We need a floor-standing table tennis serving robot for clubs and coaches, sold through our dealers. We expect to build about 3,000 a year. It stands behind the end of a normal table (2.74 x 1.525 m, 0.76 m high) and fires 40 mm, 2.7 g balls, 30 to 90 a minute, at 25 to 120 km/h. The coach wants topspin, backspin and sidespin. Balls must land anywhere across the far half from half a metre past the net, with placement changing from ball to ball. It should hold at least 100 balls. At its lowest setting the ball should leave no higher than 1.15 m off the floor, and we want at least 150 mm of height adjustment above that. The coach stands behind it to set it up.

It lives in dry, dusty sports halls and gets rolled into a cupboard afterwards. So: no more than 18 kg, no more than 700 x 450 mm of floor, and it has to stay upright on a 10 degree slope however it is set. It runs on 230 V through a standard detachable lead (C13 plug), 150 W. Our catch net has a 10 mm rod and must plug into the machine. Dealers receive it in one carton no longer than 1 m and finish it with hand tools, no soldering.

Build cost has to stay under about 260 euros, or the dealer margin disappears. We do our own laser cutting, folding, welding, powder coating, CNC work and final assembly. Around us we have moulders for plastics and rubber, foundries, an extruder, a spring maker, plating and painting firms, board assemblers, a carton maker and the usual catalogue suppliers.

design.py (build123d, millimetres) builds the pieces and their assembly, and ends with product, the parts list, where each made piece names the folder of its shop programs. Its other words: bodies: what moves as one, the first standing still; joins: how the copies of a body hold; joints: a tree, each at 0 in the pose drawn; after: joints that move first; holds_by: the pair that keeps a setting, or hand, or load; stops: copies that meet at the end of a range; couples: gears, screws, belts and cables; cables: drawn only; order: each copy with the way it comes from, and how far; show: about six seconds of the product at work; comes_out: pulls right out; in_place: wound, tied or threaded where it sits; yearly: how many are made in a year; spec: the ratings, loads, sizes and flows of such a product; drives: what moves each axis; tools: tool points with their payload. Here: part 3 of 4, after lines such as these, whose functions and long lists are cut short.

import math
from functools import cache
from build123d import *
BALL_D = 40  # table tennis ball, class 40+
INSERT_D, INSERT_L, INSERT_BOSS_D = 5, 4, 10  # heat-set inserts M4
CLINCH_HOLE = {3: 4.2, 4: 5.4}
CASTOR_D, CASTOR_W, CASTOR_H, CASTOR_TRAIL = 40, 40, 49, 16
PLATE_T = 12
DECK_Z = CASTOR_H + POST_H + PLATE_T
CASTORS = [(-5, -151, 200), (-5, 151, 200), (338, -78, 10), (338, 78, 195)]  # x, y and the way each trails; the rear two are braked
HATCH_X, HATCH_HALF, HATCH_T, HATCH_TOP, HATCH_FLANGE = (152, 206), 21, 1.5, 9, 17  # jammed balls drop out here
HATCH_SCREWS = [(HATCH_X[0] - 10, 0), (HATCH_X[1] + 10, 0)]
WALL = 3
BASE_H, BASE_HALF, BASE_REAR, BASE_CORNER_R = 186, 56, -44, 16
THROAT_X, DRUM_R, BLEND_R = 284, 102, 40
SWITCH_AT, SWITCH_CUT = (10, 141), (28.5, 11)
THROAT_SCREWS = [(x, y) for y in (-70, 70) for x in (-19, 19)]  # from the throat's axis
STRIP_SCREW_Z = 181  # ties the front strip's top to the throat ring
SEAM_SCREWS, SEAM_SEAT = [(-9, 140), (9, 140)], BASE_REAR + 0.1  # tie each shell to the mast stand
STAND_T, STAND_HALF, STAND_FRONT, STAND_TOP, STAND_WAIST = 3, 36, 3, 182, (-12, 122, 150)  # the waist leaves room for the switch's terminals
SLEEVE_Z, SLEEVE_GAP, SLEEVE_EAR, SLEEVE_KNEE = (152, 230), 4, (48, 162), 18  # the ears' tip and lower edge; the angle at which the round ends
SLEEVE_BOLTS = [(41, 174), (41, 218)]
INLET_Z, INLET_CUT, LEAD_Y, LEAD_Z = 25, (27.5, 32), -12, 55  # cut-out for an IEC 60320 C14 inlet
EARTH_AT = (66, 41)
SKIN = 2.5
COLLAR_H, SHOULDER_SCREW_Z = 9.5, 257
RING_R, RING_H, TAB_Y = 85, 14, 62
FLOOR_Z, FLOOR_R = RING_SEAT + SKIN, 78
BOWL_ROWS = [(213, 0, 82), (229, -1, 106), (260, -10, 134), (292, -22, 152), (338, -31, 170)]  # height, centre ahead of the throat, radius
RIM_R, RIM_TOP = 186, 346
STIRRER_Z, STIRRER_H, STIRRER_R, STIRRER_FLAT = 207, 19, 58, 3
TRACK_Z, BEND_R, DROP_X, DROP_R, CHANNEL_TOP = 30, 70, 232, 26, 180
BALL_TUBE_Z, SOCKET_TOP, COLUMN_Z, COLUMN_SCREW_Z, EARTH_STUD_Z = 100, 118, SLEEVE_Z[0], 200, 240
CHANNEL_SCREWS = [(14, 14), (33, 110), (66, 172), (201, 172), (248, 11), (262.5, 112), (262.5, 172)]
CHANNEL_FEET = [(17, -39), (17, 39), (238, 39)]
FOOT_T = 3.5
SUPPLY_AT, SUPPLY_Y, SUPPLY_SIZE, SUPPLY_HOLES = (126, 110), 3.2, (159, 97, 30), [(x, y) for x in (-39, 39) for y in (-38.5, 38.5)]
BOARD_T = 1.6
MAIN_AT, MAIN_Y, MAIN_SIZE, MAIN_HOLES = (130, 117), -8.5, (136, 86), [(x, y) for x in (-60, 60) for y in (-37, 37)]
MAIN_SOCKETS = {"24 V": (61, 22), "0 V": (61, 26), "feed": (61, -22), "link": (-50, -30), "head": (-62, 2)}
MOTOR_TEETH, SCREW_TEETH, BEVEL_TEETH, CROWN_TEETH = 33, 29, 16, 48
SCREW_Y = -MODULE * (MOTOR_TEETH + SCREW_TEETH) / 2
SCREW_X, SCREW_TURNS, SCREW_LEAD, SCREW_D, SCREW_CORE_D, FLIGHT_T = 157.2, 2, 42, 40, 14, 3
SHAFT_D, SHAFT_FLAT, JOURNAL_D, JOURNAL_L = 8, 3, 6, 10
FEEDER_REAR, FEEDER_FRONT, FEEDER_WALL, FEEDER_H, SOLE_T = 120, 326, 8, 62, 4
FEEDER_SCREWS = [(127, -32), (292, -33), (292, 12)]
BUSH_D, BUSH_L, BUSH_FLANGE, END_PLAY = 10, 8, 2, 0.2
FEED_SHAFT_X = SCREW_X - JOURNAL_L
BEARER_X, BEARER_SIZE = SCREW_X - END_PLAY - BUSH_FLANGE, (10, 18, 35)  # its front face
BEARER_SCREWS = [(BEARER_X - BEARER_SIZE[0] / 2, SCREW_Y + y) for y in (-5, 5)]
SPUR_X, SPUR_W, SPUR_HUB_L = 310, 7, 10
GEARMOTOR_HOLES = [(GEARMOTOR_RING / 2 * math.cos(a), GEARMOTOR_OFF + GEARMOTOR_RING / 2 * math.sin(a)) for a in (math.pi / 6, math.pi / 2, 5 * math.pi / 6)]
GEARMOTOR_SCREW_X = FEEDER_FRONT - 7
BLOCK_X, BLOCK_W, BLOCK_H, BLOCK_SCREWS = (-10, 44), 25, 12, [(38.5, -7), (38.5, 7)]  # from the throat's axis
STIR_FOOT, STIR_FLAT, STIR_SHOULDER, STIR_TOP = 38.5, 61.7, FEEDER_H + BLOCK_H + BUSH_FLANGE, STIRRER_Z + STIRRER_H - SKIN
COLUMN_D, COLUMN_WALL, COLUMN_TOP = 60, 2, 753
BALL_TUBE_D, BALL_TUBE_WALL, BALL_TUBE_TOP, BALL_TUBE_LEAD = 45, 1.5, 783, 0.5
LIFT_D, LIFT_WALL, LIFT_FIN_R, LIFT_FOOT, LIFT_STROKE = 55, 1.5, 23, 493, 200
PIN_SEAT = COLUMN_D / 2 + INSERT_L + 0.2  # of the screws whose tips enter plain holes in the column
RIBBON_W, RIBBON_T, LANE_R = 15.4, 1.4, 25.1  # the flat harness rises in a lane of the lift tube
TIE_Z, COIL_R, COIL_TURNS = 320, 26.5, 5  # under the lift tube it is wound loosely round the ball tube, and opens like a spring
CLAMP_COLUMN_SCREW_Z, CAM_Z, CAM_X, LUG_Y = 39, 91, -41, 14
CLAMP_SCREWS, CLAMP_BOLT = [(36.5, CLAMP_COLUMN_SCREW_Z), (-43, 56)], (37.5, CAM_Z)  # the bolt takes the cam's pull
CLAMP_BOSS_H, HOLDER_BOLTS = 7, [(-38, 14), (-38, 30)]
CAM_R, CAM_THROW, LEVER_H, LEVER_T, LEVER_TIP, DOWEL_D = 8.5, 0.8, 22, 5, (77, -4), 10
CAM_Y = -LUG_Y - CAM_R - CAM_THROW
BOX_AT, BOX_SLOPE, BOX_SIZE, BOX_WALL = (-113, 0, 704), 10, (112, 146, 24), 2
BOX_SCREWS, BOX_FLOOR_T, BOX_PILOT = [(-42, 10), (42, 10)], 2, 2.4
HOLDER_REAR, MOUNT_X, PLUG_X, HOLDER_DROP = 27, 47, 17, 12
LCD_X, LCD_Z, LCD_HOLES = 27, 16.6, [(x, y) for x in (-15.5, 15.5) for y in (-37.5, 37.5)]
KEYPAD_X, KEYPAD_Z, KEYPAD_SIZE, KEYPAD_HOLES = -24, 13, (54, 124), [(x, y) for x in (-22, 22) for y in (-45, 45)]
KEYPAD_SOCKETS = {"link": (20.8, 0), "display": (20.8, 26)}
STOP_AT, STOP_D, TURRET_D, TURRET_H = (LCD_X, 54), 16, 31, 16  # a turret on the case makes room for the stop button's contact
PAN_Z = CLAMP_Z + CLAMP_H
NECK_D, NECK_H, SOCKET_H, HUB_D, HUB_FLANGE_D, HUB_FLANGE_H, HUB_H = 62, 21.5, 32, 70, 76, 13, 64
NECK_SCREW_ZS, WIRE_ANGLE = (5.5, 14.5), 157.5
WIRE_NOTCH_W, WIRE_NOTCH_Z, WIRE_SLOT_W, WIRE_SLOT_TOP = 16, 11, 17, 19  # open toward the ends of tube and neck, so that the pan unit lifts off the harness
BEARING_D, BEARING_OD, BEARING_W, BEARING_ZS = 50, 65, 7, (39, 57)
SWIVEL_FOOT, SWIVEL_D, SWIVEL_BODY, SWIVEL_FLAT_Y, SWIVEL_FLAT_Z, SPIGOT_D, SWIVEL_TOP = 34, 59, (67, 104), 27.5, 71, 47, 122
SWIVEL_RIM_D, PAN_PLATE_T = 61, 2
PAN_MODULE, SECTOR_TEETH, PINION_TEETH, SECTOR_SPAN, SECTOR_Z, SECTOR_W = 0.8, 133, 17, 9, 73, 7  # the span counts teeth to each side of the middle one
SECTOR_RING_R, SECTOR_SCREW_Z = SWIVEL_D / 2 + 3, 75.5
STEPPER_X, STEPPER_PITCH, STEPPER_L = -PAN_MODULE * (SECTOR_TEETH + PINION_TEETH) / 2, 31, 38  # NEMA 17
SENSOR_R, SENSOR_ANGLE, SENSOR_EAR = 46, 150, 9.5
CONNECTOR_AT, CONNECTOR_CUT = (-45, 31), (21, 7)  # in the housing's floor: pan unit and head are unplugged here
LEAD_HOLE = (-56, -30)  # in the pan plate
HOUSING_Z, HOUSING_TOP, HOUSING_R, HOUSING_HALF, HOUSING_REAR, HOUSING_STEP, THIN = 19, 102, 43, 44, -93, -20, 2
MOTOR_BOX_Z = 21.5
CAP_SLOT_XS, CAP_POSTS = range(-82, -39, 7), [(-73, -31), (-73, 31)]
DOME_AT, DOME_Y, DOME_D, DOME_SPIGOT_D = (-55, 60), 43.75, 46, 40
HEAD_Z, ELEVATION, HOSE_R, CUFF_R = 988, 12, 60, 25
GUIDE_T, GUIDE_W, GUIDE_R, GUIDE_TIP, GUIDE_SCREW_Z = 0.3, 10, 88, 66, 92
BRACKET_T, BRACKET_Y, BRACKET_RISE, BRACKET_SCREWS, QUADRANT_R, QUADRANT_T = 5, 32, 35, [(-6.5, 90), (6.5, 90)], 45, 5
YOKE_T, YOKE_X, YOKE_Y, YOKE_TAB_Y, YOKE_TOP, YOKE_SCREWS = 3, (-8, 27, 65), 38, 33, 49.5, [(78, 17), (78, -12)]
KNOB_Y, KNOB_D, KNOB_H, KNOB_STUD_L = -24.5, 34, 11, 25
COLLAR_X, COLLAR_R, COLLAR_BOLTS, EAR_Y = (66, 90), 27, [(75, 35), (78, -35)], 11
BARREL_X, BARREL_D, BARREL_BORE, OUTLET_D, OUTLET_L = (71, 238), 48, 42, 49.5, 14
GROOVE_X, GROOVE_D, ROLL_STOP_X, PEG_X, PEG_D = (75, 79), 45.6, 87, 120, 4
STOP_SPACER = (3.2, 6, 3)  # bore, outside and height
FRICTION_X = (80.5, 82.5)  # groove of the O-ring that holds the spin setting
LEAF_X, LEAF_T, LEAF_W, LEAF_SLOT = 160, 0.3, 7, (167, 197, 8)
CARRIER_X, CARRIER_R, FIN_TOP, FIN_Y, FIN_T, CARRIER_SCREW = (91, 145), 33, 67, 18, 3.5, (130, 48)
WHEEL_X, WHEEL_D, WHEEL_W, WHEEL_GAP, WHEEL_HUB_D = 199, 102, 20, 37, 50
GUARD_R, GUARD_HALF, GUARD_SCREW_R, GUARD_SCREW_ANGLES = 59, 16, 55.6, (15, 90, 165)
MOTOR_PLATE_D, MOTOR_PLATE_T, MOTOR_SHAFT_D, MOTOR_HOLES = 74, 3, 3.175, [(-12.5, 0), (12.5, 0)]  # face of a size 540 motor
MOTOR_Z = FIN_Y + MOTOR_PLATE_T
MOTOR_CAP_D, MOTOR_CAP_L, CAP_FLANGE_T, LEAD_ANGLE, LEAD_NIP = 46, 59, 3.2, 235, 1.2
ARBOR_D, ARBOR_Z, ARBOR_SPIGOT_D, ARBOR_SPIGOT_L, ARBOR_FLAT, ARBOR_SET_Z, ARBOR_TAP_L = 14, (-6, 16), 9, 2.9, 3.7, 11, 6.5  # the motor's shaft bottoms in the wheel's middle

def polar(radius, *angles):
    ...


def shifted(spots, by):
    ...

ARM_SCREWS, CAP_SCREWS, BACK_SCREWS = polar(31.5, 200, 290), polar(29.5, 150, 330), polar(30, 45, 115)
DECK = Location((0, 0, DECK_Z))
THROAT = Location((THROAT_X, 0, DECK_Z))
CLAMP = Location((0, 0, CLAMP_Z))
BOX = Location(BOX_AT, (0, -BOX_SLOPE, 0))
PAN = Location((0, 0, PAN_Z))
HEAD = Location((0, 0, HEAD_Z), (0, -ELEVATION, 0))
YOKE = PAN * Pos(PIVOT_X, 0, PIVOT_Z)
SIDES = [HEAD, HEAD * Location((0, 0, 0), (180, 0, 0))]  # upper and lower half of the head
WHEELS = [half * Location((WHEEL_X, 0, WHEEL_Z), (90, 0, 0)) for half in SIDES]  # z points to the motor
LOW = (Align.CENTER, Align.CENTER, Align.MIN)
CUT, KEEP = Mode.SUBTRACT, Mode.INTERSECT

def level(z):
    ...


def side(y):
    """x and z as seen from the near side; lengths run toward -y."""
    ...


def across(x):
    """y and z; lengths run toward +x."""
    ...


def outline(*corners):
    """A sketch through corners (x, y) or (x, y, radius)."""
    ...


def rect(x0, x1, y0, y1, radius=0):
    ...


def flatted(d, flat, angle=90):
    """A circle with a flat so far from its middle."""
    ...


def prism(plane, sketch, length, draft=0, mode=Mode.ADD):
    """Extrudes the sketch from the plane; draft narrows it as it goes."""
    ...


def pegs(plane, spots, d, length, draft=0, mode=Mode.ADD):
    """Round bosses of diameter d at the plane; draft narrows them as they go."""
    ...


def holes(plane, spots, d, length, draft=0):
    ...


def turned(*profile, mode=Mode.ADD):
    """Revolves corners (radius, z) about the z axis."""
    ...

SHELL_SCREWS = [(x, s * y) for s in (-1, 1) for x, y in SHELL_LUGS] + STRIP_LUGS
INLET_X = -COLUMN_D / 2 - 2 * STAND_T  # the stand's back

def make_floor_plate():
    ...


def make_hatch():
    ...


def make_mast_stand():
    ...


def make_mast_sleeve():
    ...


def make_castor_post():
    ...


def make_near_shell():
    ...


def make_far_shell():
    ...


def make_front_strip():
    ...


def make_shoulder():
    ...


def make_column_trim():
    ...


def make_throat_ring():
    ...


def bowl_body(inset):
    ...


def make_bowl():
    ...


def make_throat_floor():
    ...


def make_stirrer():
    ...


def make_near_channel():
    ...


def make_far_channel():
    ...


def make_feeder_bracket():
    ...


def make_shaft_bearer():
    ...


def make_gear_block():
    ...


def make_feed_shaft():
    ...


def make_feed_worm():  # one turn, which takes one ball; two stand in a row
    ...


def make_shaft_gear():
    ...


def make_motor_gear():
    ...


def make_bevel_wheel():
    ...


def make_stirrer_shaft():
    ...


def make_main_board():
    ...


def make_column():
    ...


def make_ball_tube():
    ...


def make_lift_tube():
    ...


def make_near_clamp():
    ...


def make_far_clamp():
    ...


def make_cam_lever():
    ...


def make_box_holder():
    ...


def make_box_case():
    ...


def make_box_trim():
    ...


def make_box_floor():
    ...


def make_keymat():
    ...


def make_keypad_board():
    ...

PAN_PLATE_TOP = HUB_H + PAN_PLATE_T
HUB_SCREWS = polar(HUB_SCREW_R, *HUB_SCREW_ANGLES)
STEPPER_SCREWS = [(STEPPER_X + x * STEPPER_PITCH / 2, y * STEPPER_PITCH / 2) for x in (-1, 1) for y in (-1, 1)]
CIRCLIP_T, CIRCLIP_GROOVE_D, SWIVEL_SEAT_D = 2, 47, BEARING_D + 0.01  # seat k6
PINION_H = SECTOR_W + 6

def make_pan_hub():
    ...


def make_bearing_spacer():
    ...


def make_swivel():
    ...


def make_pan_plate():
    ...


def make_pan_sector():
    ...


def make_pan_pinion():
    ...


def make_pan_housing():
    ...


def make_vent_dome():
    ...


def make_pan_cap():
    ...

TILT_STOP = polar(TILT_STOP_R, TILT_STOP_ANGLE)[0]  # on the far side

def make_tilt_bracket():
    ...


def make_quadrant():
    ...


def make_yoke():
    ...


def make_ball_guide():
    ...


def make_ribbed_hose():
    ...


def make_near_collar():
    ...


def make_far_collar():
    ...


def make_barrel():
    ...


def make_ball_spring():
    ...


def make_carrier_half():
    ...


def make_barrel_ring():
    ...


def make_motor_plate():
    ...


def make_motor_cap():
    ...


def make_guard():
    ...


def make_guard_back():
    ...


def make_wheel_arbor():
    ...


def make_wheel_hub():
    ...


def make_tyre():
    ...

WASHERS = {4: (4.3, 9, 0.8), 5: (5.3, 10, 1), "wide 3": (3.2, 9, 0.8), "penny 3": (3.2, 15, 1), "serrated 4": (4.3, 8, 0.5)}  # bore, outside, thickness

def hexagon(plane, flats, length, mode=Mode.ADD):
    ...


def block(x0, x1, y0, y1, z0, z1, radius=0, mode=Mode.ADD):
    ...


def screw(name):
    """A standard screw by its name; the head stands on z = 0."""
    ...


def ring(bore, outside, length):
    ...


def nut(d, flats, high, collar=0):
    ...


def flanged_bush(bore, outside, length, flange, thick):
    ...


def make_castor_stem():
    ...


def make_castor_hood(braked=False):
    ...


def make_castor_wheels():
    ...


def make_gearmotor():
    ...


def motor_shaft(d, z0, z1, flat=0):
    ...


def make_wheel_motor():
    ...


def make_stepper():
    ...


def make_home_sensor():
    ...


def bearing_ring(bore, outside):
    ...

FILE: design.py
def make_circlip():
    inner = CIRCLIP_GROOVE_D / 2
    with BuildPart() as clip:
        with BuildSketch():
            with Locations((0, 1)):
                Circle(inner + 4.1)
            add(rect(-8.15, 8.15, -inner - 5.8, 0, 1))
            Circle(inner, mode=CUT)
            add(rect(-3.15, 3.15, -40, 0), mode=CUT)
        extrude(amount=CIRCLIP_T)
        holes(level(0), [(-5.65, -27.2), (5.65, -27.2)], 2.5, CIRCLIP_T)
    return clip.part


def make_hose_tie():
    with BuildPart() as tie:
        add(ring(2 * CUFF_R - 0.1, 2 * CUFF_R + 2.5, 4.8))
        block(-CUFF_R - 5.5, -CUFF_R - 0.2, -3.5, 3.5, -1.6, 4.8, 0.8)
    return tie.part


def make_harness_tie():
    r = BALL_TUBE_D / 2
    half = math.degrees(RIBBON_W / 2 / r)
    with BuildPart() as tie:  # it holds the harness on the ball tube, under its coil
        for radius, mode in ((r + 1, Mode.ADD), (r - 0.04, CUT)):
            with BuildSketch():
                Circle(radius)
                with BuildLine():
                    CenterArc((0, 0), radius + RIBBON_T + 0.1, -half, 2 * half)
                    Polyline(*polar(radius + RIBBON_T + 0.1, half), *polar(radius, 2 * half), (0, 0), *polar(radius, -2 * half), *polar(radius + RIBBON_T + 0.1, -half))
                make_face()
            extrude(amount=2.5, mode=mode)
        block(-2.3, 2.3, -r - 3.6, -r - 0.2, -1.5, 2.5, 0.6)
    return tie.part


def make_edge_guard():
    r, wall, half = LIFT_D / 2, LIFT_WALL, WIRE_NOTCH_W / 2 - 1.5
    with BuildPart() as guard:  # the harness bends over it, out of the notch in the lift tube
        turned((r - wall, 0), (r, 0), (r, -5), (r + 2.5, -5), (r + 2.5, 2.5, 1.5), (r - wall, 2.5, 2.3))
        block(0, 40, -half, half, -6, 3, mode=KEEP)
    return guard.part


RUBBER_GROMMET_HOLE = 12  # hole in the panel
RUBBER_GROMMET_T = 2  # panel thickness
RUBBER_GROMMET_BORE = 8  # bore, for the cable
RUBBER_GROMMET_OD = 16  # flange diameter
RUBBER_GROMMET_F = 2  # flange thickness, each side
RUBBER_GROMMET_H = 6  # height over all
RUBBER_GROMMET_SKIN = 0  # skin that closes the bore at the outer face, 0 if open


def make_rubber_grommet_grommet():
    with BuildPart() as grommet:
        with Locations((0, 0, RUBBER_GROMMET_F / 2), (0, 0, -RUBBER_GROMMET_T - RUBBER_GROMMET_F / 2)):
            Cylinder(RUBBER_GROMMET_OD / 2, RUBBER_GROMMET_F)
        fillet(grommet.edges(), 0.4 * RUBBER_GROMMET_F)
        with Locations((0, 0, -RUBBER_GROMMET_T / 2)):
            Cylinder(RUBBER_GROMMET_HOLE / 2, RUBBER_GROMMET_T)  # the groove that the panel sits in
        with Locations((0, 0, RUBBER_GROMMET_F - RUBBER_GROMMET_SKIN)):
            Cylinder(RUBBER_GROMMET_BORE / 2, RUBBER_GROMMET_H - RUBBER_GROMMET_SKIN, align=(Align.CENTER, Align.CENTER, Align.MAX), mode=Mode.SUBTRACT)
        rims = grommet.edges().filter_by(GeomType.CIRCLE).filter_by(lambda e: abs(e.radius - RUBBER_GROMMET_BORE / 2) < 0.01).sort_by(Axis.Z)
        fillet(rims[:1] if RUBBER_GROMMET_SKIN else rims, 0.2 * RUBBER_GROMMET_F)
    return grommet.part


def connector_key(inset):
    """The section in which the head's plug and socket mate; one corner is cut off as the key."""
    x, y = CONNECTOR_CUT[0] / 2 - 1.1 - inset, CONNECTOR_CUT[1] / 2 - 1 - inset
    return outline((-x, -y), (x - 1.5, -y), (x, 1.5 - y), (x, y), (-x, y))


def make_head_socket():
    x, y = CONNECTOR_CUT[0] / 2 - 0.2, CONNECTOR_CUT[1] / 2 - 0.2
    with BuildPart() as socket:
        block(-x, x, -y, y, -5, 12, 0.5)
        block(-x - 1.2, x + 1.2, -y - 1, y + 1, 0, 1.5)
        for s in (-1, 1):
            prism(side(1.5), outline((s * (x - 0.2), -THIN - 0.1), (s * (x + 0.8), -THIN - 0.1), (s * (x - 0.2), -5)), 3)
        prism(level(-5), connector_key(0), 9, mode=CUT)
        block(-2.2, 2.2, 0, 5, -3.9, -2, mode=CUT)  # window for the latch
    return socket.part


def make_head_plug():
    x, y = CONNECTOR_CUT[0] / 2 - 0.2, CONNECTOR_CUT[1] / 2 - 0.2
    with BuildPart() as plug:
        block(-x, x, -y, y, -11, -5, 0.5)
        prism(level(-5), connector_key(0.05), 8.5)
        block(-2, 2, y - 0.5, y + 1.2, -10, -6, 0.4)  # thumb latch
        prism(across(-2), outline((y - 1, -3.8), (y - 0.3, -3.8), (y - 1, -2.2)), 4)
    return plug.part


def make_tilt_knob():
    r, end = KNOB_D / 2, -KNOB_STUD_L
    with BuildPart() as knob:
        turned((0, end), (2.3, end), (3, end + 0.7), (3, 0), (r - 1, 0), (r, 1), (r, KNOB_H - 1), (r - 1, KNOB_H), (0, KNOB_H))
    return knob.part


def make_earth_stud():
    with BuildPart() as stud:
        turned((0, 0), (2.75, 0), (2.75, 1), (2, 1), (2, 9.6), (1.6, 10), (0, 10))
    return stud.part


def make_friction_ring():
    with BuildPart() as o_ring:
        Torus(23.5, 0.75)
    return o_ring.part


SUPPLY_TERMINALS = [(SUPPLY_SIZE[0] / 2 - 8.5, -40.75 + 9.5 * k, 19.5) for k in range(7)]  # L, N, earth, 0 V twice, 24 V twice


def make_power_supply():
    x, y, z = SUPPLY_SIZE[0] / 2, SUPPLY_SIZE[1] / 2, SUPPLY_SIZE[2]
    with BuildPart() as supply:
        block(-x, x - 17, -y, y, 0, z)
        block(-x, x, -y, y, 0, 1.5)
        block(x - 17, x - 2, -46.25, 21.75, 0, 17)
        for k in range(8):
            block(x - 17, x - 2, 9.5 * k - 46.25, 9.5 * k - 44.75, 0, 25)
        block(x - 17, x, -46.25, 21.75, z - 1.7, z - 0.5)  # cover over the terminals
        pegs(level(17), [t[:2] for t in SUPPLY_TERMINALS], 6.6, 2.5)
        holes(level(z), [(16 * i - 66, 8 * j - 36) for i in range(8) for j in range(10)], 5, -1)
        pegs(level(0), SUPPLY_HOLES, 5.5, 3)
        holes(level(0), SUPPLY_HOLES, 3, 3)
    return supply.part


INLET_TABS = [(-7, 3), (7, 3), (0, 7)]  # L, N, earth


def make_mains_inlet():
    x, y = INLET_CUT[0] / 2, INLET_CUT[1] / 2
    with BuildPart() as inlet:
        block(-15.5, 15.5, -18, 18, 0, 3, 2)
        block(0.2 - x, x - 0.2, 0.2 - y, y - 0.2, -24, 0, 2.3)
        prism(level(3), outline((-12.3, -3.3), (12.3, -3.3), (12.3, 8.3), (7.3, 13.3), (-7.3, 13.3), (-12.3, 8.3)), -16.5, mode=CUT)
        for u, v in INLET_TABS:
            block(u - 1, u + 1, v - 2, v + 2, -14, 1.5)
            block(u - 0.4, u + 0.4, v - 3.15, v + 3.15, -32, -24)
        for s in (-1, 1):
            prism(side(4), outline((s * (x - 0.5), -STAND_T - 0.1), (s * (x + 0.7), -STAND_T - 0.1), (s * (x - 0.5), -STAND_T - 7)), 8)
        prism(level(3), rect(-12, 12, -14.2, -6.2) - rect(-11.5, 11.5, -13.7, -6.7), -1.5, mode=CUT)  # fuse drawer
    return inlet.part


def make_cord_grip():
    with BuildPart() as grip:
        turned((2.5, -8.4), (4.1, -8.4), (5.5, -STAND_T - 0.1), (4.9, -STAND_T - 0.1), (4.9, 0), (2.5, 0))
        block(-10, 10, -4.4, 4.4, -9, 0, mode=KEEP)
        prism(level(0), flatted(13, 5.7) & flatted(13, 5.7, -90), 5.6)
        holes(level(0), [(0, 0)], 5, 6)
    return grip.part


def make_earth_terminal():
    with BuildPart() as terminal:
        pegs(level(0), [(0, 0)], 8, 0.75)
        block(0, 8, -1.4, 1.4, 0, 0.75)
        pegs(across(7), [(0, 1.65)], 4.3, 10)
        holes(level(0), [(0, 0)], 4.3, 1)
    return terminal.part


SWITCH_TABS = (-10.5, -3.5, 3.5, 10.5)  # live in and out, neutral in and out


def make_switch_housing():
    x, y = SWITCH_CUT[0] / 2, SWITCH_CUT[1] / 2
    with BuildPart() as housing:
        block(-15.5, 15.5, -7, 7, 0, 2.2, 1)
        block(0.15 - x, x - 0.15, 0.15 - y, y - 0.15, -15, 0)
        for s in (-1, 1):
            prism(side(2.5), outline((s * (x - 0.2), -WALL - 0.1), (s * (x + 0.6), -WALL - 0.1), (s * (x - 0.2), -11)), 5)
        block(1.15 - x, x - 1.15, 0.85 - y, y - 0.85, -5.6, 3, mode=CUT)
        holes(side(y - 0.4), [(0, 1.1)], 1.3, 2 * y - 0.8)
        for u in SWITCH_TABS:
            block(u - 0.4, u + 0.4, -2.4, 2.4, -21, -15)
    return housing.part


def make_switch_receptacle():
    with BuildPart() as flag:  # its wire leaves at a right angle to the tab
        block(-2.2, 2.2, -3.7, 3.7, -9.5, 0, 0.8)
        with Locations(Location((0, 0, -7), (90, 0, 0))):
            Cylinder(2.1, 11, align=LOW)
        block(-0.39, 0.39, -2.4, 2.4, -6, 0, mode=CUT)
    return flag.part


def make_switch_rocker():
    x, y = SWITCH_CUT[0] / 2 - 1.7, SWITCH_CUT[1] / 2 - 1
    with BuildPart() as rocker:
        prism(side(y), outline((0, 1.4), (x, 3.2), (x, -2), (-x, -2), (-x, 3.2)), 2 * y)
        pegs(side(y + 0.55), [(0, 0)], 1.2, 2 * y + 1.1)
    return rocker.part


def make_cross_dowel():
    with BuildPart() as dowel:
        Cylinder(DOWEL_D / 2, 20)
        chamfer(dowel.edges().filter_by(GeomType.CIRCLE), 0.5)
        holes(side(DOWEL_D / 2), [(0, 0)], 5, DOWEL_D)
        block(-0.75, 0.75, -5, 5, 8.5, 10, mode=CUT)
    return dowel.part


def clinch_nut(d, outside, high):
    shank = CLINCH_HOLE[d] / 2
    with BuildPart() as clinch:
        turned((d / 2, -0.9), (shank, -0.9), (shank, 0), (outside / 2, 0), (outside / 2, high), (d / 2, high))
    return clinch.part


def make_pivot_screw():
    with BuildPart() as pivot:
        turned((0, -BRACKET_T), (2.1, -BRACKET_T), (2.5, 0.4 - BRACKET_T), (2.5, 0), (2.98, 0), (2.98, 4.1), (5, 4.1), (5, 6.3), (4.6, 6.7), (0, 6.7))
        hexagon(level(6.7), 3, -2, CUT)
    return pivot.part


def make_display():
    with BuildPart() as display:
        block(-18, 18, -40, 40, -BOARD_T, 0)
        block(-12.15, 12.15, -35.65, 35.65, 0, 7.6)
        block(-8, 8, -32.25, 32.25, 7.1, 7.6, mode=CUT)
        pegs(level(-BOARD_T), [(-2, -16), (-2, 16)], 16, -2, 30)
        holes(level(0), LCD_HOLES, 2.5, -BOARD_T)
    return display.part


JACKS = [(0, -12.5), (0, 12.5)]  # of a DE-9


def d_shell(inset):
    return outline((inset - 4.2, inset - 8.6, 2), (4.2 - inset, inset - 7.2, 2), (4.2 - inset, 7.2 - inset, 2), (inset - 4.2, 8.6 - inset, 2))


def make_link_socket():
    with BuildPart() as socket:
        block(-6.25, 6.25, -15.5, 15.5, BOX_FLOOR_T, BOX_FLOOR_T + 3, 1)
        prism(level(BOX_FLOOR_T + 6), d_shell(0), -13.9)
        holes(level(BOX_FLOOR_T), JACKS, 3, 3)
    return socket.part


def make_jack_post():
    with BuildPart() as post:
        hexagon(level(0), 4.7, 5)
        pegs(level(0), [(0, 0)], 3, -5)
        holes(level(5), [(0, 0)], 3, -4)
    return post.part


def make_link_plug():
    with BuildPart() as plug:  # moulded on the control lead
        prism(across(-7.5), outline((-16.5, -5), (16.5, -5), (16.5, -19, 2), (9, -20), (7, -36, 3), (-7, -36, 3), (-9, -20), (-16.5, -19, 2)), 15)
        pegs(level(-36), [(0, 0)], 10, -12, 6)
        prism(level(-5), d_shell(-0.6), 4.5)
        prism(level(0), d_shell(-0.05), -7, mode=CUT)
        prism(level(-19), rect(-4, 4, 9.6, 17) + rect(-4, 4, -17, -9.6), -3, mode=CUT)
        holes(level(-5), JACKS, 3.2, -15)
    return plug.part


def make_plug_screw():
    with BuildPart() as lock:
        turned((0, -17), (1.5, -17), (1.5, 0), (2.7, 0), (2.7, 13, 1), (0, 13))
    return lock.part


def make_ferrite():
    with BuildPart() as ferrite:
        turned((2.5, -12), (4, -12), (6, -8), (6, 8), (4, 12), (2.5, 12))
    return ferrite.part


def make_stop_button():
    r = STOP_D / 2
    with BuildPart() as button:
        turned((0, -24), (r - 0.6, -24), (r - 0.6, -10), (r, -10), (r, 0), (11, 0), (11, 8), (14.5, 11), (14.5, 18, 3), (0, 20))
        block(-r - 1, r + 1, r - 1, r + 1, -25, 0, mode=CUT)
        for s in (-1, 1):
            prism(side(2), outline((s * (r - 0.8), -BOX_WALL - 0.1), (s * (r + 0.7), -BOX_WALL - 0.1), (s * (r - 0.8), -8)), 4)
            block(4 * s - 0.4, 4 * s + 0.4, -1.4, 1.4, -28, -24)  # terminals
    return button.part


BALLS = 124


def make_ball_heap():
    """Each ball is dropped where it comes to lie lowest."""
    r, inside, rows = BALL_D / 2, bowl_body(SKIN).solid(), []
    for z in range(BOWL_ROWS[0][0] + 3, BOWL_ROWS[-1][0]):
        xs = [p.X for p, _ in inside.find_intersection_points(Axis((0, 0, z), (1, 0, 0)))]
        rows.append((z, (max(xs) + min(xs)) / 2, (max(xs) - min(xs)) / 2))
    lies = {}
    for x in range(-180, 121, 4):
        for y in range(-148, 149, 4):
            gaps = [(z, radius - math.hypot(x - middle, y)) for z, middle, radius in rows]
            if gaps[-1][1] > r + 2:
                lies[x, y] = max([STIRRER_Z + STIRRER_H + r + 3] + [z + math.sqrt(r * r - max(gap, 0) ** 2) for z, gap in gaps if gap < r])
    balls = []
    for _ in range(BALLS):
        (x, y), z = min(lies.items(), key=lambda item: item[1] + 0.0022 * math.hypot(item[0][0] - rows[-1][1], item[0][1]) ** 2 * (item[1] > RIM_TOP - 25))
        balls.append(Pos(x, y, z) * Solid.make_sphere(r))
        for (u, v), height in lies.items():
            if (apart := math.hypot(u - x, v - y)) < BALL_D:
                lies[u, v] = max(height, z + math.sqrt(BALL_D**2 - apart**2))
    return Compound(balls)


# ---------------------------------------------------------------- assembly

UP, DOWN, NEAR, FAR, FRONT, REAR = (0, 0, 1), (0, 0, -1), (0, -1, 0), (0, 1, 0), (1, 0, 0), (-1, 0, 0)


def seat(x, y, z, way=UP):
    """Where a screw or washer seats; its head points this way."""
    return Location(Plane((x, y, z), z_dir=way))


def on_feed_axis(x, y=SCREW_Y):
    return DECK * Location(across(x)) * Pos(y, TRACK_Z)


CASTOR_SEATS = [Location((x, y, CASTOR_H), (0, 0, angle)) for x, y, angle in CASTORS]
GEARMOTOR = DECK * Location(Plane((FEEDER_FRONT, 0, TRACK_Z), x_dir=FAR, z_dir=REAR))
STIRRING = THROAT * Rot(0, 0, 180 / CROWN_TEETH)
SUPPLY = DECK * Location(Plane((SUPPLY_AT[0], SUPPLY_Y, SUPPLY_AT[1]), x_dir=FRONT, z_dir=FAR))
MAIN = DECK * Location(side(MAIN_Y)) * Pos(MAIN_AT)
INLET = DECK * Location(Plane((INLET_X, 0, INLET_Z), x_dir=NEAR, z_dir=REAR))
GRIP = INLET * Pos(-LEAD_Y, LEAD_Z - INLET_Z)
EARTH = DECK * Location((*EARTH_AT, WASHERS["serrated 4"][2]), (0, 0, 180))
STUD = DECK * Location(across(COLUMN_D / 2 - 0.04)) * Pos(0, EARTH_STUD_Z)
STUD_EARTH = STUD * Pos(0, 0, 1 + WASHERS["serrated 4"][2])
PINS = [DECK * seat(PIN_SEAT, 0, SHOULDER_SCREW_Z, FRONT), *[CLAMP * seat(0, s * PIN_SEAT, CLAMP_COLUMN_SCREW_Z, (0, s, 0)) for s in (-1, 1)]]
SWITCH = DECK * Location(side(-BASE_HALF)) * Pos(SWITCH_AT)
RECEPTACLES = [SWITCH * Pos(u, 0, -15.2) for u in SWITCH_TABS]
CAM = CLAMP * Pos(CAM_X, CAM_Y, CAM_Z)
LINK = BOX * Pos(PLUG_X, 0)
STOP = BOX * Pos(*STOP_AT, BOX_SIZE[2] + TURRET_H)
FERRITE = Pos(-87, 0, 601)
STEPPER = PAN * Pos(STEPPER_X, 0, HUB_H)
NOTCH = PAN * Rot(0, 0, WIRE_ANGLE) * Pos(0, 0, WIRE_NOTCH_Z)
PINION = Rot(0, 0, 180 / PINION_TEETH)
SENSOR = PAN * Rot(0, 0, SENSOR_ANGLE) * Pos(SENSOR_R, 0, PAN_PLATE_TOP)
CONNECTOR = PAN * Pos(*CONNECTOR_AT, MOTOR_BOX_Z + THIN)
GROMMET = PAN * Pos(*LEAD_HOLE, HUB_H)
MOTORS = [wheel * Location((0, 0, MOTOR_Z), (180, 0, 0)) for wheel in WHEELS]
BOX_SIDES = [BOX * Rot(0, 0, angle) * Location(side(-BOX_SIZE[1] / 2)) for angle in (0, 180)]
RACES = (BEARING_D + BEARING_OD) / 2

if __name__ == "__main__":
    washer = {d: ring(*sizes) for d, sizes in WASHERS.items()}
    nyloc, feed_bush, stem, castor_wheels, post = nut(4, 7, 3.2, 1.8), flanged_bush(JOURNAL_D, BUSH_D + 0.03, BUSH_L + BUSH_FLANGE, 14, BUSH_FLANGE), make_castor_stem(), make_castor_wheels(), make_castor_post()
    braked_hood, hood, trim, dome, carrier = make_castor_hood(True), make_castor_hood(), make_box_trim(), make_vent_dome(), make_carrier_half()
    motor_plate, wheel_motor, wheel_shaft, motor_cap = make_motor_plate(), make_wheel_motor(), motor_shaft(MOTOR_SHAFT_D, -5.4, MOTOR_Z, 14), make_motor_cap()
    guard, guard_back, arbor, wheel_hub, tyre = make_guard(), make_guard_back(), make_wheel_arbor(), make_wheel_hub(), make_tyre()

    outer_ring, inner_ring, pivot_bush, pivot_screw = bearing_ring(RACES + 0.1, BEARING_OD), bearing_ring(BEARING_D, RACES), flanged_bush(6, 8.06, 4, 12, 1), make_pivot_screw()
    worm, jack_post, plug_screw, hose_tie = make_feed_worm(), make_jack_post(), make_plug_screw(), make_hose_tie()
    insert, terminal_ring, receptacle, big_nyloc = ring(4, INSERT_D, -INSERT_L), make_earth_terminal(), make_switch_receptacle(), nut(5, 8, 4.7, 1.5)
    assembly = Compound(children=[
        DECK * make_floor_plate(),  # Floor plate-1
        *[place * post for place in CASTOR_SEATS],  # Castor post
        DECK * make_mast_stand(),  # Mast stand-1
        DECK * make_mast_sleeve(),  # Mast sleeve-1
        *[DECK * seat(x, -SLEEVE_GAP / 2 - STAND_T, z, NEAR) * screw("ISO4762 M5x20") for x, z in SLEEVE_BOLTS],  # Sleeve bolt
        *[DECK * seat(x, SLEEVE_GAP / 2 + STAND_T, z, FAR) * big_nyloc for x, z in SLEEVE_BOLTS],  # Sleeve nut
        DECK * seat(0, COLUMN_D / 2 + STAND_T, COLUMN_SCREW_Z, FAR) * screw("ISO7380 M4x5"),  # Sleeve screw-1
        *[DECK * seat(INLET_X, y, z, REAR) * nut(5, 8, 4.7) for y, z in SEAM_SCREWS],  # Seam nut
        DECK * make_hatch(),  # Hatch-1
        *[DECK * seat(x, y, -PLATE_T - HATCH_T, DOWN) * screw("ISO7380 M4x8") for x, y in HATCH_SCREWS],  # Hatch screw
        *[place * stem for place in CASTOR_SEATS[:2]],  # Braked castor stem
        *[place * braked_hood for place in CASTOR_SEATS[:2]],  # Braked castor hood
        *[place * seat(CASTOR_TRAIL, 0, CASTOR_D / 2 - CASTOR_H, FAR) * castor_wheels for place in CASTOR_SEATS[:2]],  # Braked castor wheels
        *[place * stem for place in CASTOR_SEATS[2:]],  # Castor stem
        *[place * hood for place in CASTOR_SEATS[2:]],  # Castor hood
        *[place * seat(CASTOR_TRAIL, 0, CASTOR_D / 2 - CASTOR_H, FAR) * castor_wheels for place in CASTOR_SEATS[2:]],  # Castor wheels
        DECK * make_near_channel(),  # Near channel-1
        DECK * make_far_channel(),  # Far channel-1
        *[DECK * seat(x, SKIN, z, FAR) * screw("TAPPING 3.5x13") for x, z in CHANNEL_SCREWS],  # Channel screw
        *[DECK * seat(x, y, FOOT_T) * washer[4] for x, y in CHANNEL_FEET],  # Foot washer
        *[DECK * seat(x, y, FOOT_T + WASHERS[4][2]) * screw("ISO4762 M4x12") for x, y in CHANNEL_FEET],  # Foot screw
        SUPPLY * make_power_supply(),  # Power supply-1
        *[DECK * seat(x, 0, z, NEAR) * screw("ISO7380 M3x6") for x, z in shifted(SUPPLY_HOLES, SUPPLY_AT)],  # Supply screw
        MAIN * make_main_board(),  # Main board-1
        *[MAIN * seat(x, y, BOARD_T) * screw("TAPPING 2.9x9.5") for x, y in MAIN_HOLES],  # Board screw
        DECK * make_feeder_bracket(),  # Feeder bracket-1
        *[DECK * seat(x, y, -PLATE_T, DOWN) * screw("ISO4762 M4x20") for x, y in FEEDER_SCREWS],  # Feeder screw
        GEARMOTOR * make_gearmotor(),  # Feed gearmotor-1
        GEARMOTOR * motor_shaft(6, -5.9, 21, 12),  # Feed gearmotor shaft-1
        *[DECK * seat(GEARMOTOR_SCREW_X, y, TRACK_Z + z, REAR) * screw("ISO10642 M3x10") for y, z in GEARMOTOR_HOLES],  # Gearmotor screw
        on_feed_axis(THROAT_X, 0) * make_motor_gear(),  # Motor gear-1
        on_feed_axis(FEED_SHAFT_X) * make_feed_shaft(),  # Feed shaft-1
        *[on_feed_axis(SCREW_X + k * SCREW_LEAD) * worm for k in range(SCREW_TURNS)],  # Feed worm
        on_feed_axis(SPUR_X) * make_shaft_gear(),  # Shaft gear-1
        DECK * make_shaft_bearer(),  # Shaft bearer-1
        *[DECK * seat(x, y, 0.1, DOWN) * screw("ISO10642 M3x10") for x, y in BEARER_SCREWS],  # Bearer screw
        DECK * seat(BEARER_X, SCREW_Y, TRACK_Z, FRONT) * feed_bush,  # Feeder bush-1
        DECK * seat(FEEDER_FRONT - FEEDER_WALL, SCREW_Y, TRACK_Z, REAR) * feed_bush,  # Feeder bush-2
        THROAT * seat(0, 0, FEEDER_H + BLOCK_H) * feed_bush,  # Feeder bush-3
        THROAT * Pos(0, 0, FEEDER_H) * make_gear_block(),  # Gear block-1
        *[THROAT * seat(x, y, FEEDER_H + BLOCK_H) * screw("ISO10642 M3x20") for x, y in BLOCK_SCREWS],  # Block screw
        STIRRING * Pos(0, 0, STIR_FOOT) * make_stirrer_shaft(),  # Stirrer shaft-1
        STIRRING * Pos(0, 0, TRACK_Z) * make_bevel_wheel(),  # Bevel wheel-1
        THROAT * seat(0, 0, STIR_FOOT, DOWN) * washer["wide 3"],  # Bevel washer-1
        THROAT * seat(0, 0, STIR_FOOT - WASHERS["wide 3"][2], DOWN) * screw("ISO7380 M3x6"),  # Bevel screw-1
        STIRRING * Pos(0, 0, STIRRER_Z) * make_stirrer(),  # Stirrer-1
        THROAT * seat(0, 0, STIRRER_Z + STIRRER_H) * washer["wide 3"],  # Stirrer washer-1
        THROAT * seat(0, 0, STIRRER_Z + STIRRER_H + WASHERS["wide 3"][2]) * screw("ISO7380 M3x8"),  # Stirrer screw-1
        INLET * make_mains_inlet(),  # Mains inlet-1
        GRIP * make_cord_grip(),  # Cord grip-1
        DECK * seat(*EARTH_AT, 0) * washer["serrated 4"],  # Earth washer-1
        EARTH * terminal_ring,  # Earth terminal-1
        EARTH * seat(0, 0, 0.75) * screw("ISO4762 M4x8"),  # Earth screw-1
        DECK * make_near_shell(),  # Near shell-1
        DECK * make_far_shell(),  # Far shell-1
        DECK * make_front_strip(),  # Front strip-1
        *[DECK * seat(x, y, -PLATE_T, DOWN) * screw("TAPPING 3.5x22") for x, y in SHELL_SCREWS],  # Shell screw
        *[DECK * seat(SEAM_SEAT, y, z, REAR) * screw("ISO7380 M5x10") for y, z in SEAM_SCREWS],  # Seam screw
        THROAT * seat(RING_R - 2.35, 0, STRIP_SCREW_Z, REAR) * screw("TAPPING 3.5x13"),  # Strip screw-1
        SWITCH * make_switch_housing(),  # Mains switch-1
        SWITCH * Location((0, 0, 1.1), (0, -8, 0)) * make_switch_rocker(),  # Switch rocker-1
        *[place * receptacle for place in RECEPTACLES],  # Switch receptacle
        THROAT * make_throat_ring(),  # Throat ring-1
        THROAT * make_bowl(),  # Bowl-1
        THROAT * make_throat_floor(),  # Throat floor-1
        THROAT * seat(0, 0, FLOOR_Z + SKIN) * flanged_bush(SHAFT_D + 0.08, BUSH_D, 8, 15, 1),  # Throat bush-1
        *[THROAT * seat(x, y, FLOOR_Z + SKIN) * screw("TAPPING 3.5x16") for x, y in THROAT_SCREWS],  # Throat screw
        THROAT * make_ball_heap(),  # Balls-1
        DECK * make_shoulder(),  # Shoulder-1
        DECK * make_column_trim(),  # Column trim-1
        DECK * Pos(0, 0, COLUMN_Z) * make_column(),  # Column-1
        *[place * insert for place in PINS],  # Insert
        *[place * screw("ISO7380 M4x6") for place in PINS],  # Column screw
        STUD * make_earth_stud(),  # Earth stud-1
        STUD * Pos(0, 0, 1) * washer["serrated 4"],  # Earth washer-2
        STUD_EARTH * terminal_ring,  # Earth terminal-2
        STUD_EARTH * Pos(0, 0, 0.75) * nyloc,  # Earth nut-1
        DECK * Pos(0, 0, BALL_TUBE_Z) * make_ball_tube(),  # Ball tube-1
        Pos(0, 0, TIE_Z) * make_harness_tie(),  # Harness tie-1
        Pos(0, 0, LIFT_FOOT) * make_lift_tube(),  # Lift tube-1
        CLAMP * make_near_clamp(),  # Near clamp-1
        CLAMP * make_far_clamp(),  # Far clamp-1
        *[CLAMP * seat(x, -CLAMP_BOSS_H, z, NEAR) * screw("TAPPING 2.9x13") for x, z in CLAMP_SCREWS],  # Clamp screw
        *[CLAMP * seat(CLAMP_BOLT[0], s * CLAMP_BOSS_H, CLAMP_BOLT[1], (0, s, 0)) * washer[5] for s in (-1, 1)],  # Clamp washer
        CLAMP * seat(CLAMP_BOLT[0], -CLAMP_BOSS_H - WASHERS[5][2], CLAMP_BOLT[1], NEAR) * screw("ISO7380 M5x25"),  # Clamp bolt-1
        CLAMP * seat(CLAMP_BOLT[0], CLAMP_BOSS_H + WASHERS[5][2], CLAMP_BOLT[1], FAR) * big_nyloc,  # Clamp nut-1
        CAM * make_cam_lever(),  # Cam lever-1
        CAM * make_cross_dowel(),  # Cam dowel-1
        CLAMP * seat(CAM_X, LUG_Y, CAM_Z, FAR) * washer[5],  # Cam washer-1
        CLAMP * seat(CAM_X, LUG_Y + WASHERS[5][2], CAM_Z, FAR) * screw("ISO4762 M5x40"),  # Cam bolt-1
        BOX * make_box_holder(),  # Box holder-1
        *[CLAMP * seat(x, -LUG_Y - 2, z, NEAR) * screw("ISO7380 M4x40") for x, z in HOLDER_BOLTS],  # Holder bolt
        *[CLAMP * seat(x, LUG_Y + 2, z, FAR) * nyloc for x, z in HOLDER_BOLTS],  # Holder nut
        BOX * make_box_case(),  # Box case-1
        BOX * make_box_floor(),  # Box floor-1
        *[place * trim for place in BOX_SIDES],  # Box trim
        *[place * seat(x, z, 2) * screw("TAPPING 2.9x9.5") for place in BOX_SIDES for x, z in BOX_SCREWS],  # Box screw
        BOX * Pos(MOUNT_X, 0, BOX_FLOOR_T) * clinch_nut(4, 7.9, 2),  # Box nut-1
        BOX * Pos(MOUNT_X, 0, -10) * ring(4.2, 8, 10),  # Box spacer-1
        BOX * seat(MOUNT_X, 0, -HOLDER_DROP, DOWN) * screw("ISO7380 M4x16"),  # Mounting screw-1
        BOX * Pos(KEYPAD_X, 0) * make_keymat(),  # Keymat-1
        BOX * Pos(KEYPAD_X, 0, KEYPAD_Z) * make_keypad_board(),  # Keypad board-1
        *[BOX * seat(KEYPAD_X + x, y, KEYPAD_Z, DOWN) * screw("TAPPING 2.9x9.5") for x, y in KEYPAD_HOLES],  # Keypad screw
        STOP * make_stop_button(),  # Stop button-1
        BOX * Pos(LCD_X, 0, LCD_Z) * make_display(),  # Display-1
        *[BOX * seat(LCD_X + x, y, LCD_Z - BOARD_T, DOWN) * screw("TAPPING 2.2x6.5") for x, y in LCD_HOLES],  # Display screw
        LINK * make_link_socket(),  # Link socket-1
        *[LINK * seat(x, y, 0, DOWN) * jack_post for x, y in JACKS],  # Jack post
        LINK * make_link_plug(),  # Link plug-1
        *[LINK * seat(x, y, -19, DOWN) * plug_screw for x, y in JACKS],  # Plug screw
        FERRITE * make_ferrite(),  # Ferrite-1
        PAN * make_pan_hub(),  # Pan hub-1
        NOTCH * make_edge_guard(),  # Edge guard-1
        *[PAN * seat(0, NECK_D / 2, z, FAR) * screw("ISO7380 M4x8") for z in NECK_SCREW_ZS],  # Neck screw
        *[PAN * Pos(0, 0, z) * outer_ring for z in BEARING_ZS],  # Pan bearing outer ring
        *[PAN * Pos(0, 0, z) * inner_ring for z in BEARING_ZS],  # Pan bearing inner ring
        PAN * Pos(0, 0, BEARING_ZS[0] + BEARING_W) * make_bearing_spacer(),  # Bearing spacer-1
        PAN * make_swivel(),  # Swivel-1
        PAN * Pos(0, 0, BEARING_ZS[0] - 0.1 - CIRCLIP_T) * make_circlip(),  # Circlip-1
        PAN * Pos(0, 0, HUB_H) * make_pan_plate(),  # Pan plate-1
        *[PAN * seat(x, y, PAN_PLATE_TOP) * screw("ISO4762 M3x8") for x, y in HUB_SCREWS],  # Hub screw
        STEPPER * make_stepper(),  # Pan stepper-1
        STEPPER * PINION * motor_shaft(5, -6.8, 24, 15),  # Pan stepper shaft-1
        *[PAN * seat(x, y, PAN_PLATE_TOP) * screw("ISO7380 M3x6") for x, y in STEPPER_SCREWS],  # Stepper screw
        PAN * Pos(STEPPER_X, 0, SECTOR_Z) * PINION * make_pan_pinion(),  # Pan pinion-1
        PAN * Pos(STEPPER_X, 0, SECTOR_Z + PINION_H) * ring(4.92, 11.5, 0.3),  # Pinion ring-1
        PAN * make_pan_sector(),  # Pan sector-1
        PAN * seat(0, -SECTOR_RING_R + 0.05, SECTOR_SCREW_Z, NEAR) * screw("ISO7380 M3x8"),  # Sector screw-1
        SENSOR * make_home_sensor(),  # Home sensor-1
        SENSOR * seat(SENSOR_EAR, 0, 2) * screw("ISO7380 M3x6"),  # Sensor screw-1
        SENSOR * seat(SENSOR_EAR, 0, -PAN_PLATE_T, DOWN) * clinch_nut(3, 6.3, 1.5),  # Sensor nut-1
        GROMMET * Pos(0, 0, PAN_PLATE_T) * make_rubber_grommet_grommet(),  # Lead grommet-1
        CONNECTOR * make_head_socket(),  # Head socket-1
        CONNECTOR * make_head_plug(),  # Head plug-1
        PAN * make_pan_housing(),  # Pan housing-1
        *[PAN * seat(DOME_AT[0], s * DOME_Y, DOME_AT[1], (0, s, 0)) * dome for s in (-1, 1)],  # Vent dome
        PAN * make_pan_cap(),  # Pan cap-1
        *[PAN * seat(x, y, PAN_PLATE_TOP + THIN) * screw("TAPPING 2.9x13") for x, y in CAP_POSTS],  # Cap screw
        PAN * make_tilt_bracket(),  # Tilt bracket-1
        *[PAN * seat(x, SWIVEL_FLAT_Y + BRACKET_T, z, FAR) * washer[5] for x, z in BRACKET_SCREWS],  # Bracket washer
        *[PAN * seat(x, SWIVEL_FLAT_Y + BRACKET_T + WASHERS[5][2], z, FAR) * screw("ISO7380 M5x12") for x, z in BRACKET_SCREWS],  # Bracket screw
        YOKE * Location(side(KNOB_Y + QUADRANT_T / 2)) * make_quadrant(),  # Quadrant-1
        PAN * make_ball_guide(),  # Ball guide-1
        PAN * seat(-SWIVEL_D / 2 - GUIDE_T, 0, GUIDE_SCREW_Z, REAR) * screw("ISO7380 M3x6"),  # Guide screw-1
        PAN * make_ribbed_hose(),  # Ribbed hose-1
        PAN * Pos(0, 0, SWIVEL_BODY[1] + 6) * hose_tie,  # Hose tie-1
        HEAD * Location(across(COLLAR_X[0] - 4.5)) * Rot(0, 0, 90) * hose_tie,  # Hose tie-2
        YOKE * make_yoke(),  # Yoke-1
        *[YOKE * seat(0, s * YOKE_Y, 0, (0, -s, 0)) * pivot_bush for s in (-1, 1)],  # Pivot bush
        *[YOKE * seat(0, s * (BRACKET_Y + BRACKET_T), 0, (0, s, 0)) * pivot_screw for s in (-1, 1)],  # Pivot screw
        YOKE * seat(TILT_STOP[0], BRACKET_Y + BRACKET_T, TILT_STOP[1], FAR) * pivot_screw,  # Tilt stop screw-1
        YOKE * seat(0, KNOB_Y, YOKE_TOP) * nut(6, 10, 5.2),  # Lock nut-1
        YOKE * Pos(0, KNOB_Y, QUADRANT_R + KNOB_STUD_L) * make_tilt_knob(),  # Tilt knob-1
        HEAD * make_near_collar(),  # Near collar-1
        HEAD * make_far_collar(),  # Far collar-1
        *[HEAD * seat(x, -EAR_Y, z, NEAR) * screw("ISO7380 M4x30") for x, z in COLLAR_BOLTS],  # Collar bolt
        *[HEAD * seat(x, EAR_Y, z, FAR) * nyloc for x, z in COLLAR_BOLTS],  # Collar nut
        *[HEAD * seat(x, s * (YOKE_TAB_Y + YOKE_T), z, (0, s, 0)) * screw("TAPPING 3.5x13") for s in (-1, 1) for x, z in YOKE_SCREWS],  # Yoke screw
        HEAD * make_barrel(),  # Barrel-1
        HEAD * Location(across(sum(FRICTION_X) / 2)) * make_friction_ring(),  # Friction ring-1
        HEAD * seat(ROLL_STOP_X, 0, BARREL_D / 2) * ring(*STOP_SPACER),  # Roll stop spacer-1
        HEAD * seat(ROLL_STOP_X, 0, BARREL_D / 2 + STOP_SPACER[2]) * screw("ISO4762 M3x6"),  # Roll stop screw-1
        HEAD * make_ball_spring(),  # Ball spring-1
        HEAD * seat(LEAF_X, BARREL_D / 2 + LEAF_T, 0, FAR) * washer["wide 3"],  # Leaf washer-1
        HEAD * seat(LEAF_X, BARREL_D / 2 + LEAF_T + WASHERS["wide 3"][2], 0, FAR) * screw("ISO7380 M3x4"),  # Spring screw-1
        HEAD * Location(across(CARRIER_X[1])) * make_barrel_ring(),  # Barrel ring-1
        *[half * carrier for half in SIDES],  # Carrier half
        *[half * seat(CARRIER_SCREW[0], -SKIN, -CARRIER_SCREW[1], NEAR) * screw("ISO7380 M4x10") for half in SIDES],  # Carrier screw
        *[wheel * Pos(0, 0, FIN_Y) * motor_plate for wheel in WHEELS],  # Motor plate
        *[wheel * seat(x, y, MOTOR_Z) * screw("ISO7380 M3x8") for wheel in WHEELS for x, y in ARM_SCREWS],  # Arm screw
        *[place * wheel_motor for place in MOTORS],  # Wheel motor
        *[place * Rot(0, 0, -90) * wheel_shaft for place in MOTORS],  # Wheel motor shaft
        *[place * seat(x, y, MOTOR_PLATE_T) * screw("ISO7380 M3x6") for place in MOTORS for x, y in MOTOR_HOLES],  # Motor screw
        *[wheel * Pos(0, 0, MOTOR_Z) * motor_cap for wheel in WHEELS],  # Motor cap
        *[wheel * seat(x, y, MOTOR_Z + CAP_FLANGE_T) * screw("ISO7380 M3x6") for wheel in WHEELS for x, y in CAP_SCREWS],  # Motor cap screw
        *[wheel * Pos(0, 0, GUARD_HALF) * guard_back for wheel in WHEELS],  # Guard back
        *[wheel * seat(x, y, GUARD_HALF, DOWN) * washer["wide 3"] for wheel in WHEELS for x, y in BACK_SCREWS],  # Guard back washer
        *[wheel * seat(x, y, GUARD_HALF - WASHERS["wide 3"][2], DOWN) * screw("ISO7380 M3x6") for wheel in WHEELS for x, y in BACK_SCREWS],  # Guard back screw
        *[wheel * guard for wheel in WHEELS],  # Guard
        *[wheel * seat(x, y, GUARD_HALF + THIN) * screw("TAPPING 2.2x6.5") for wheel in WHEELS for x, y in polar(GUARD_SCREW_R, *GUARD_SCREW_ANGLES)],  # Guard screw
        *[wheel * arbor for wheel in WHEELS],  # Wheel arbor
        *[wheel * seat(MOTOR_SHAFT_D / 2 - 0.5 + 5, 0, ARBOR_SET_Z, FRONT) * screw("ISO4026 M3x5") for wheel in WHEELS],  # Arbor set screw
        *[wheel * wheel_hub for wheel in WHEELS],  # Wheel hub
        *[wheel * Pos(0, 0, -WHEEL_W / 2) * tyre for wheel in WHEELS],  # Tyre
        *[wheel * seat(0, 0, ARBOR_Z[0] - WALL, DOWN) * washer["penny 3"] for wheel in WHEELS],  # Wheel washer
        *[wheel * seat(0, 0, ARBOR_Z[0] - WALL - WASHERS["penny 3"][2], DOWN) * screw("ISO7380 M3x6") for wheel in WHEELS],  # Wheel screw
    ])


# ---------------------------------------------------------------- product


def at(frame, x=0, y=0, z=0):
    return [round(v, 3) for v in (frame * Pos(x, y, z)).position]


def toward(frame, way):
    return [round(v, 5) for v in (frame * Pos(way)).position - frame.position]


def copies(name, *numbers):
    """Name-1 to Name-n, or from the first number to the second."""
    return [f"{name}-{n}" for n in range(numbers[0] if len(numbers) > 1 else 1, numbers[-1] + 1)]


def ones(*names, n=1):
    return [f"{name}-{n}" for name in names]


def made(name, material, finish, **more):
    return {name: {"folder": name.lower().replace(" ", "_"), "material": material, "finish": finish, **more}}


def unit(name, material, finish, grams, *threads, **more):
    return {"bought": name, "material": material, "finish": finish, "grams": grams, **({"threads": list(threads)} if threads else {}), **more}


def thread(d, start, end, male=False):
    return {"male": male, "d": d, "pitch": {3: 0.5, 4: 0.7, 5: 0.8, 6: 1, 8: 1.25}[d], "from": list(start), "to": list(end)}


def put(names, way=UP, travel=30, frame=Location(), **more):
    return {"put": [names] if isinstance(names, str) else names, "from": toward(frame, way), "travel": travel, **more}


def first(*names):
    return {"put": list(names)}


def hinge(name, on, moves, frame, axis=UP, **more):
    return {"name": name, "type": "hinge", "on": on, "moves": moves, "at": at(frame), "axis": toward(frame, axis), **more}


def cable(d, finish, *runs):
    """Each run: a body, a frame and points in that frame."""
    points = [(body, Vector(at(frame, *p))) for body, frame, *spots in runs for p in spots]
    ways = [(b - a).normalized() for (_, a), (_, b) in zip(points, points[1:])]
    ways = [(before + after).normalized() for before, after in zip([ways[0], *ways], [*ways, ways[-1]])]
    return {"d": d, "finish": finish, "through": [[body, list(p), [round(v, 3) for v in way]] for (body, p), way in zip(points, ways)]}


COPPER, BLACK, GREY, DARK, SILVER = "#c88a5e paint", "black plastic", "#5c605f plastic", "#34373b plastic", "aluminium"
CASTOR, BRAKED_CASTOR = "furniture castor with twin wheels 40, stem M8 x 15, 25 kg", "furniture castor with twin wheels 40 and brake, stem M8 x 15, 25 kg"
FEED_MOTOR, WHEEL_MOTOR = "gear motor 37 mm, 24 V, 100 rpm, 0.35 N m, encoder", "small brushed DC motor 540 with fan, 24 V, 9000 rpm, flatted shaft 3.175 x 21"
PAN_MOTOR, PAN_BEARING = "stepper motor NEMA 17 with socket, 42 x 38, D shaft 5, 1 A, 0.36 N m", "sealed ball bearing 6810-2RS, 50 x 65 x 7"
ROCKER = "lit rocker switch 31 x 14, cut-out 28.5 x 11, 2-pole, 6 A, 230 V"
HEAD_CONNECTOR = "of a wire-to-wire connector, 12 ways in two rows, 3 mm pitch, 5 A, keyed and latched"
STANDARD = {
    "TAPPING 2.2x6.5": ["Display screw", "Guard screw"], "TAPPING 2.9x9.5": ["Board screw", "Keypad screw", "Box screw"], "TAPPING 2.9x13": ["Clamp screw", "Cap screw"],
    "TAPPING 3.5x13": ["Channel screw", "Yoke screw", "Strip screw"], "TAPPING 3.5x16": ["Throat screw"], "TAPPING 3.5x22": ["Shell screw"],
    "ISO4762 M4x8": ["Earth screw"], "ISO4762 M5x20": ["Sleeve bolt"], "ISO7380 M4x30": ["Collar bolt"], "ISO7380 M4x40": ["Holder bolt"], "ISO7380 M5x25": ["Clamp bolt"],
    "ISO7089 M4": ["Foot washer"], "ISO7089 M5": ["Cam washer", "Clamp washer", "Bracket washer"], "ISO10511 M4": ["Holder nut", "Collar nut", "Earth nut"], "ISO7040 M5": ["Sleeve nut", "Clamp nut"],
    "ISO4032 M5": ["Seam nut"], "ISO4032 M6": ["Lock nut"], "CLINCH M3": ["Sensor nut"], "CLINCH M4": ["Box nut"], "INSERT M4x4": ["Insert"], "ORING 45x1.5": ["Friction ring"],
}
PATCHED = {  # bought with a locking patch to DIN 267-28, which doesn't crack plastics and can be set again
    "ISO4762 M3x6": ["Roll stop screw"], "ISO4762 M3x8": ["Hub screw"], "ISO4762 M4x12": ["Foot screw"], "ISO4762 M4x20": ["Feeder screw"], "ISO4762 M5x40": ["Cam bolt"],
    "ISO7380 M3x4": ["Spring screw"], "ISO7380 M3x8": ["Stirrer screw", "Sector screw", "Arm screw"],
    "ISO7380 M3x6": ["Supply screw", "Bevel screw", "Stepper screw", "Sensor screw", "Guide screw", "Motor screw", "Motor cap screw", "Guard back screw", "Wheel screw"],
    "ISO7380 M4x5": ["Sleeve screw"], "ISO7380 M4x6": ["Column screw"], "ISO7380 M4x8": ["Neck screw", "Hatch screw"], "ISO7380 M4x10": ["Carrier screw"], "ISO7380 M4x16": ["Mounting screw"],
    "ISO7380 M5x10": ["Seam screw"], "ISO7380 M5x12": ["Bracket screw"],
    "ISO10642 M3x10": ["Gearmotor screw", "Bearer screw"], "ISO10642 M3x20": ["Block screw"], "ISO4026 M3x5": ["Arbor set screw"],
}
CASTOR_COPIES = [(f"{kind} stem-{n}", f"{kind} hood-{n}", [f"{kind} wheels-{n}"]) for kind in ("Braked castor", "Castor") for n in (1, 2)]
WHEEL_NAMES = ("upper wheel", "lower wheel")


def terminal(k):
    """The way into one of the supply's terminals."""
    x, y, z = SUPPLY_TERMINALS[k]
    return [(x + 18, y, z + 1.5), (x + 10, y, z + 1.5), (x + 2, y, z + 1)]


def socket(name, aside=0):
    """The way out of one of the main board's connectors."""
    x, y = MAIN_SOCKETS[name]
    return [(x, y + aside, BOARD_T + 3), (x, y + aside, BOARD_T + 12)]


def keypad_plug(name, aside):
    """The way into one of the sockets under the keypad board."""
    x, y = KEYPAD_SOCKETS[name]
    return [(KEYPAD_X + x + 11, y + aside, KEYPAD_Z - 2.6), (KEYPAD_X + x + 4, y + aside, KEYPAD_Z - 2.6)]


def harness():
    """The flat cable: from the main board up the ball tube to its tie, round the tube in a loose coil, up the lane, and out of the notch to the head's plug."""
    round_column = lambda spots: [(*polar(r, a)[0], z) for r, a, z in spots]
    flat, foot, top, steps = BALL_TUBE_D / 2 + RIBBON_T / 2 + 0.03, TIE_Z + 22, LIFT_FOOT - 22, 8 * COIL_TURNS + 2
    coil = [(COIL_R, 25 + (360 * COIL_TURNS + WIRE_ANGLE - 50) * k / steps, foot + (top - foot) * k / steps) for k in range(steps + 1)]
    climb = [(24.6, 0, DECK_Z + COLUMN_Z), (flat + 0.3, 0, TIE_Z - 40), (flat, 0, TIE_Z - 5), (flat, 0, TIE_Z + 6), (25, 7, TIE_Z + 16)]
    rise = [(LANE_R + 0.5, WIRE_ANGLE - 6, top + 7), *[(LANE_R, WIRE_ANGLE, z) for z in (LIFT_FOOT - 4, LIFT_FOOT + 20, 660, PAN_Z)]]
    return cable(RIBBON_T, "grey plastic", ("base", MAIN, *socket("head")), ("base", DECK, (61, -27, 120), (49, -23, 124), (36, -8, 130), (27, 0, 140)),
                 ("base", Location(), *round_column(climb + coil[: steps // 2])), ("lift", Location(), *round_column(coil[steps // 2 :] + rise)),
                 ("lift", NOTCH, (LANE_R, 0, -1), (26.1, 0, 2.9), (30, 0, 4.2), (36, -1, 1), (43, -3, -3.5)), ("lift", CONNECTOR, (2, -3, -17), (0, 0, -13), (0, 0, -9)))


def from_socket(way):
    """One of the leads that the head's socket hands on: out of its back and past the front of the stepper, to the near side."""
    x, high = 2.6 * (way - 3), 1.6 * way
    return [("lift", CONNECTOR, (x, 0, 10), (x, 0, 15)), ("lift", PAN, (-45 + 0.8 * way, 26, 41 + high / 2), (-38, 19, 38 + high), (-37, 0, 38 + high), (-38, -19, 38 + high))]


def through_plate(way):
    u, v = polar(2.2, 72 * way)[0]
    return [*from_socket(way), ("lift", PAN, (-46 + u, -27 + v, 44 + way)), ("lift", GROMMET, (u, v, -7), (u, v, 0), (u, v, 7))]
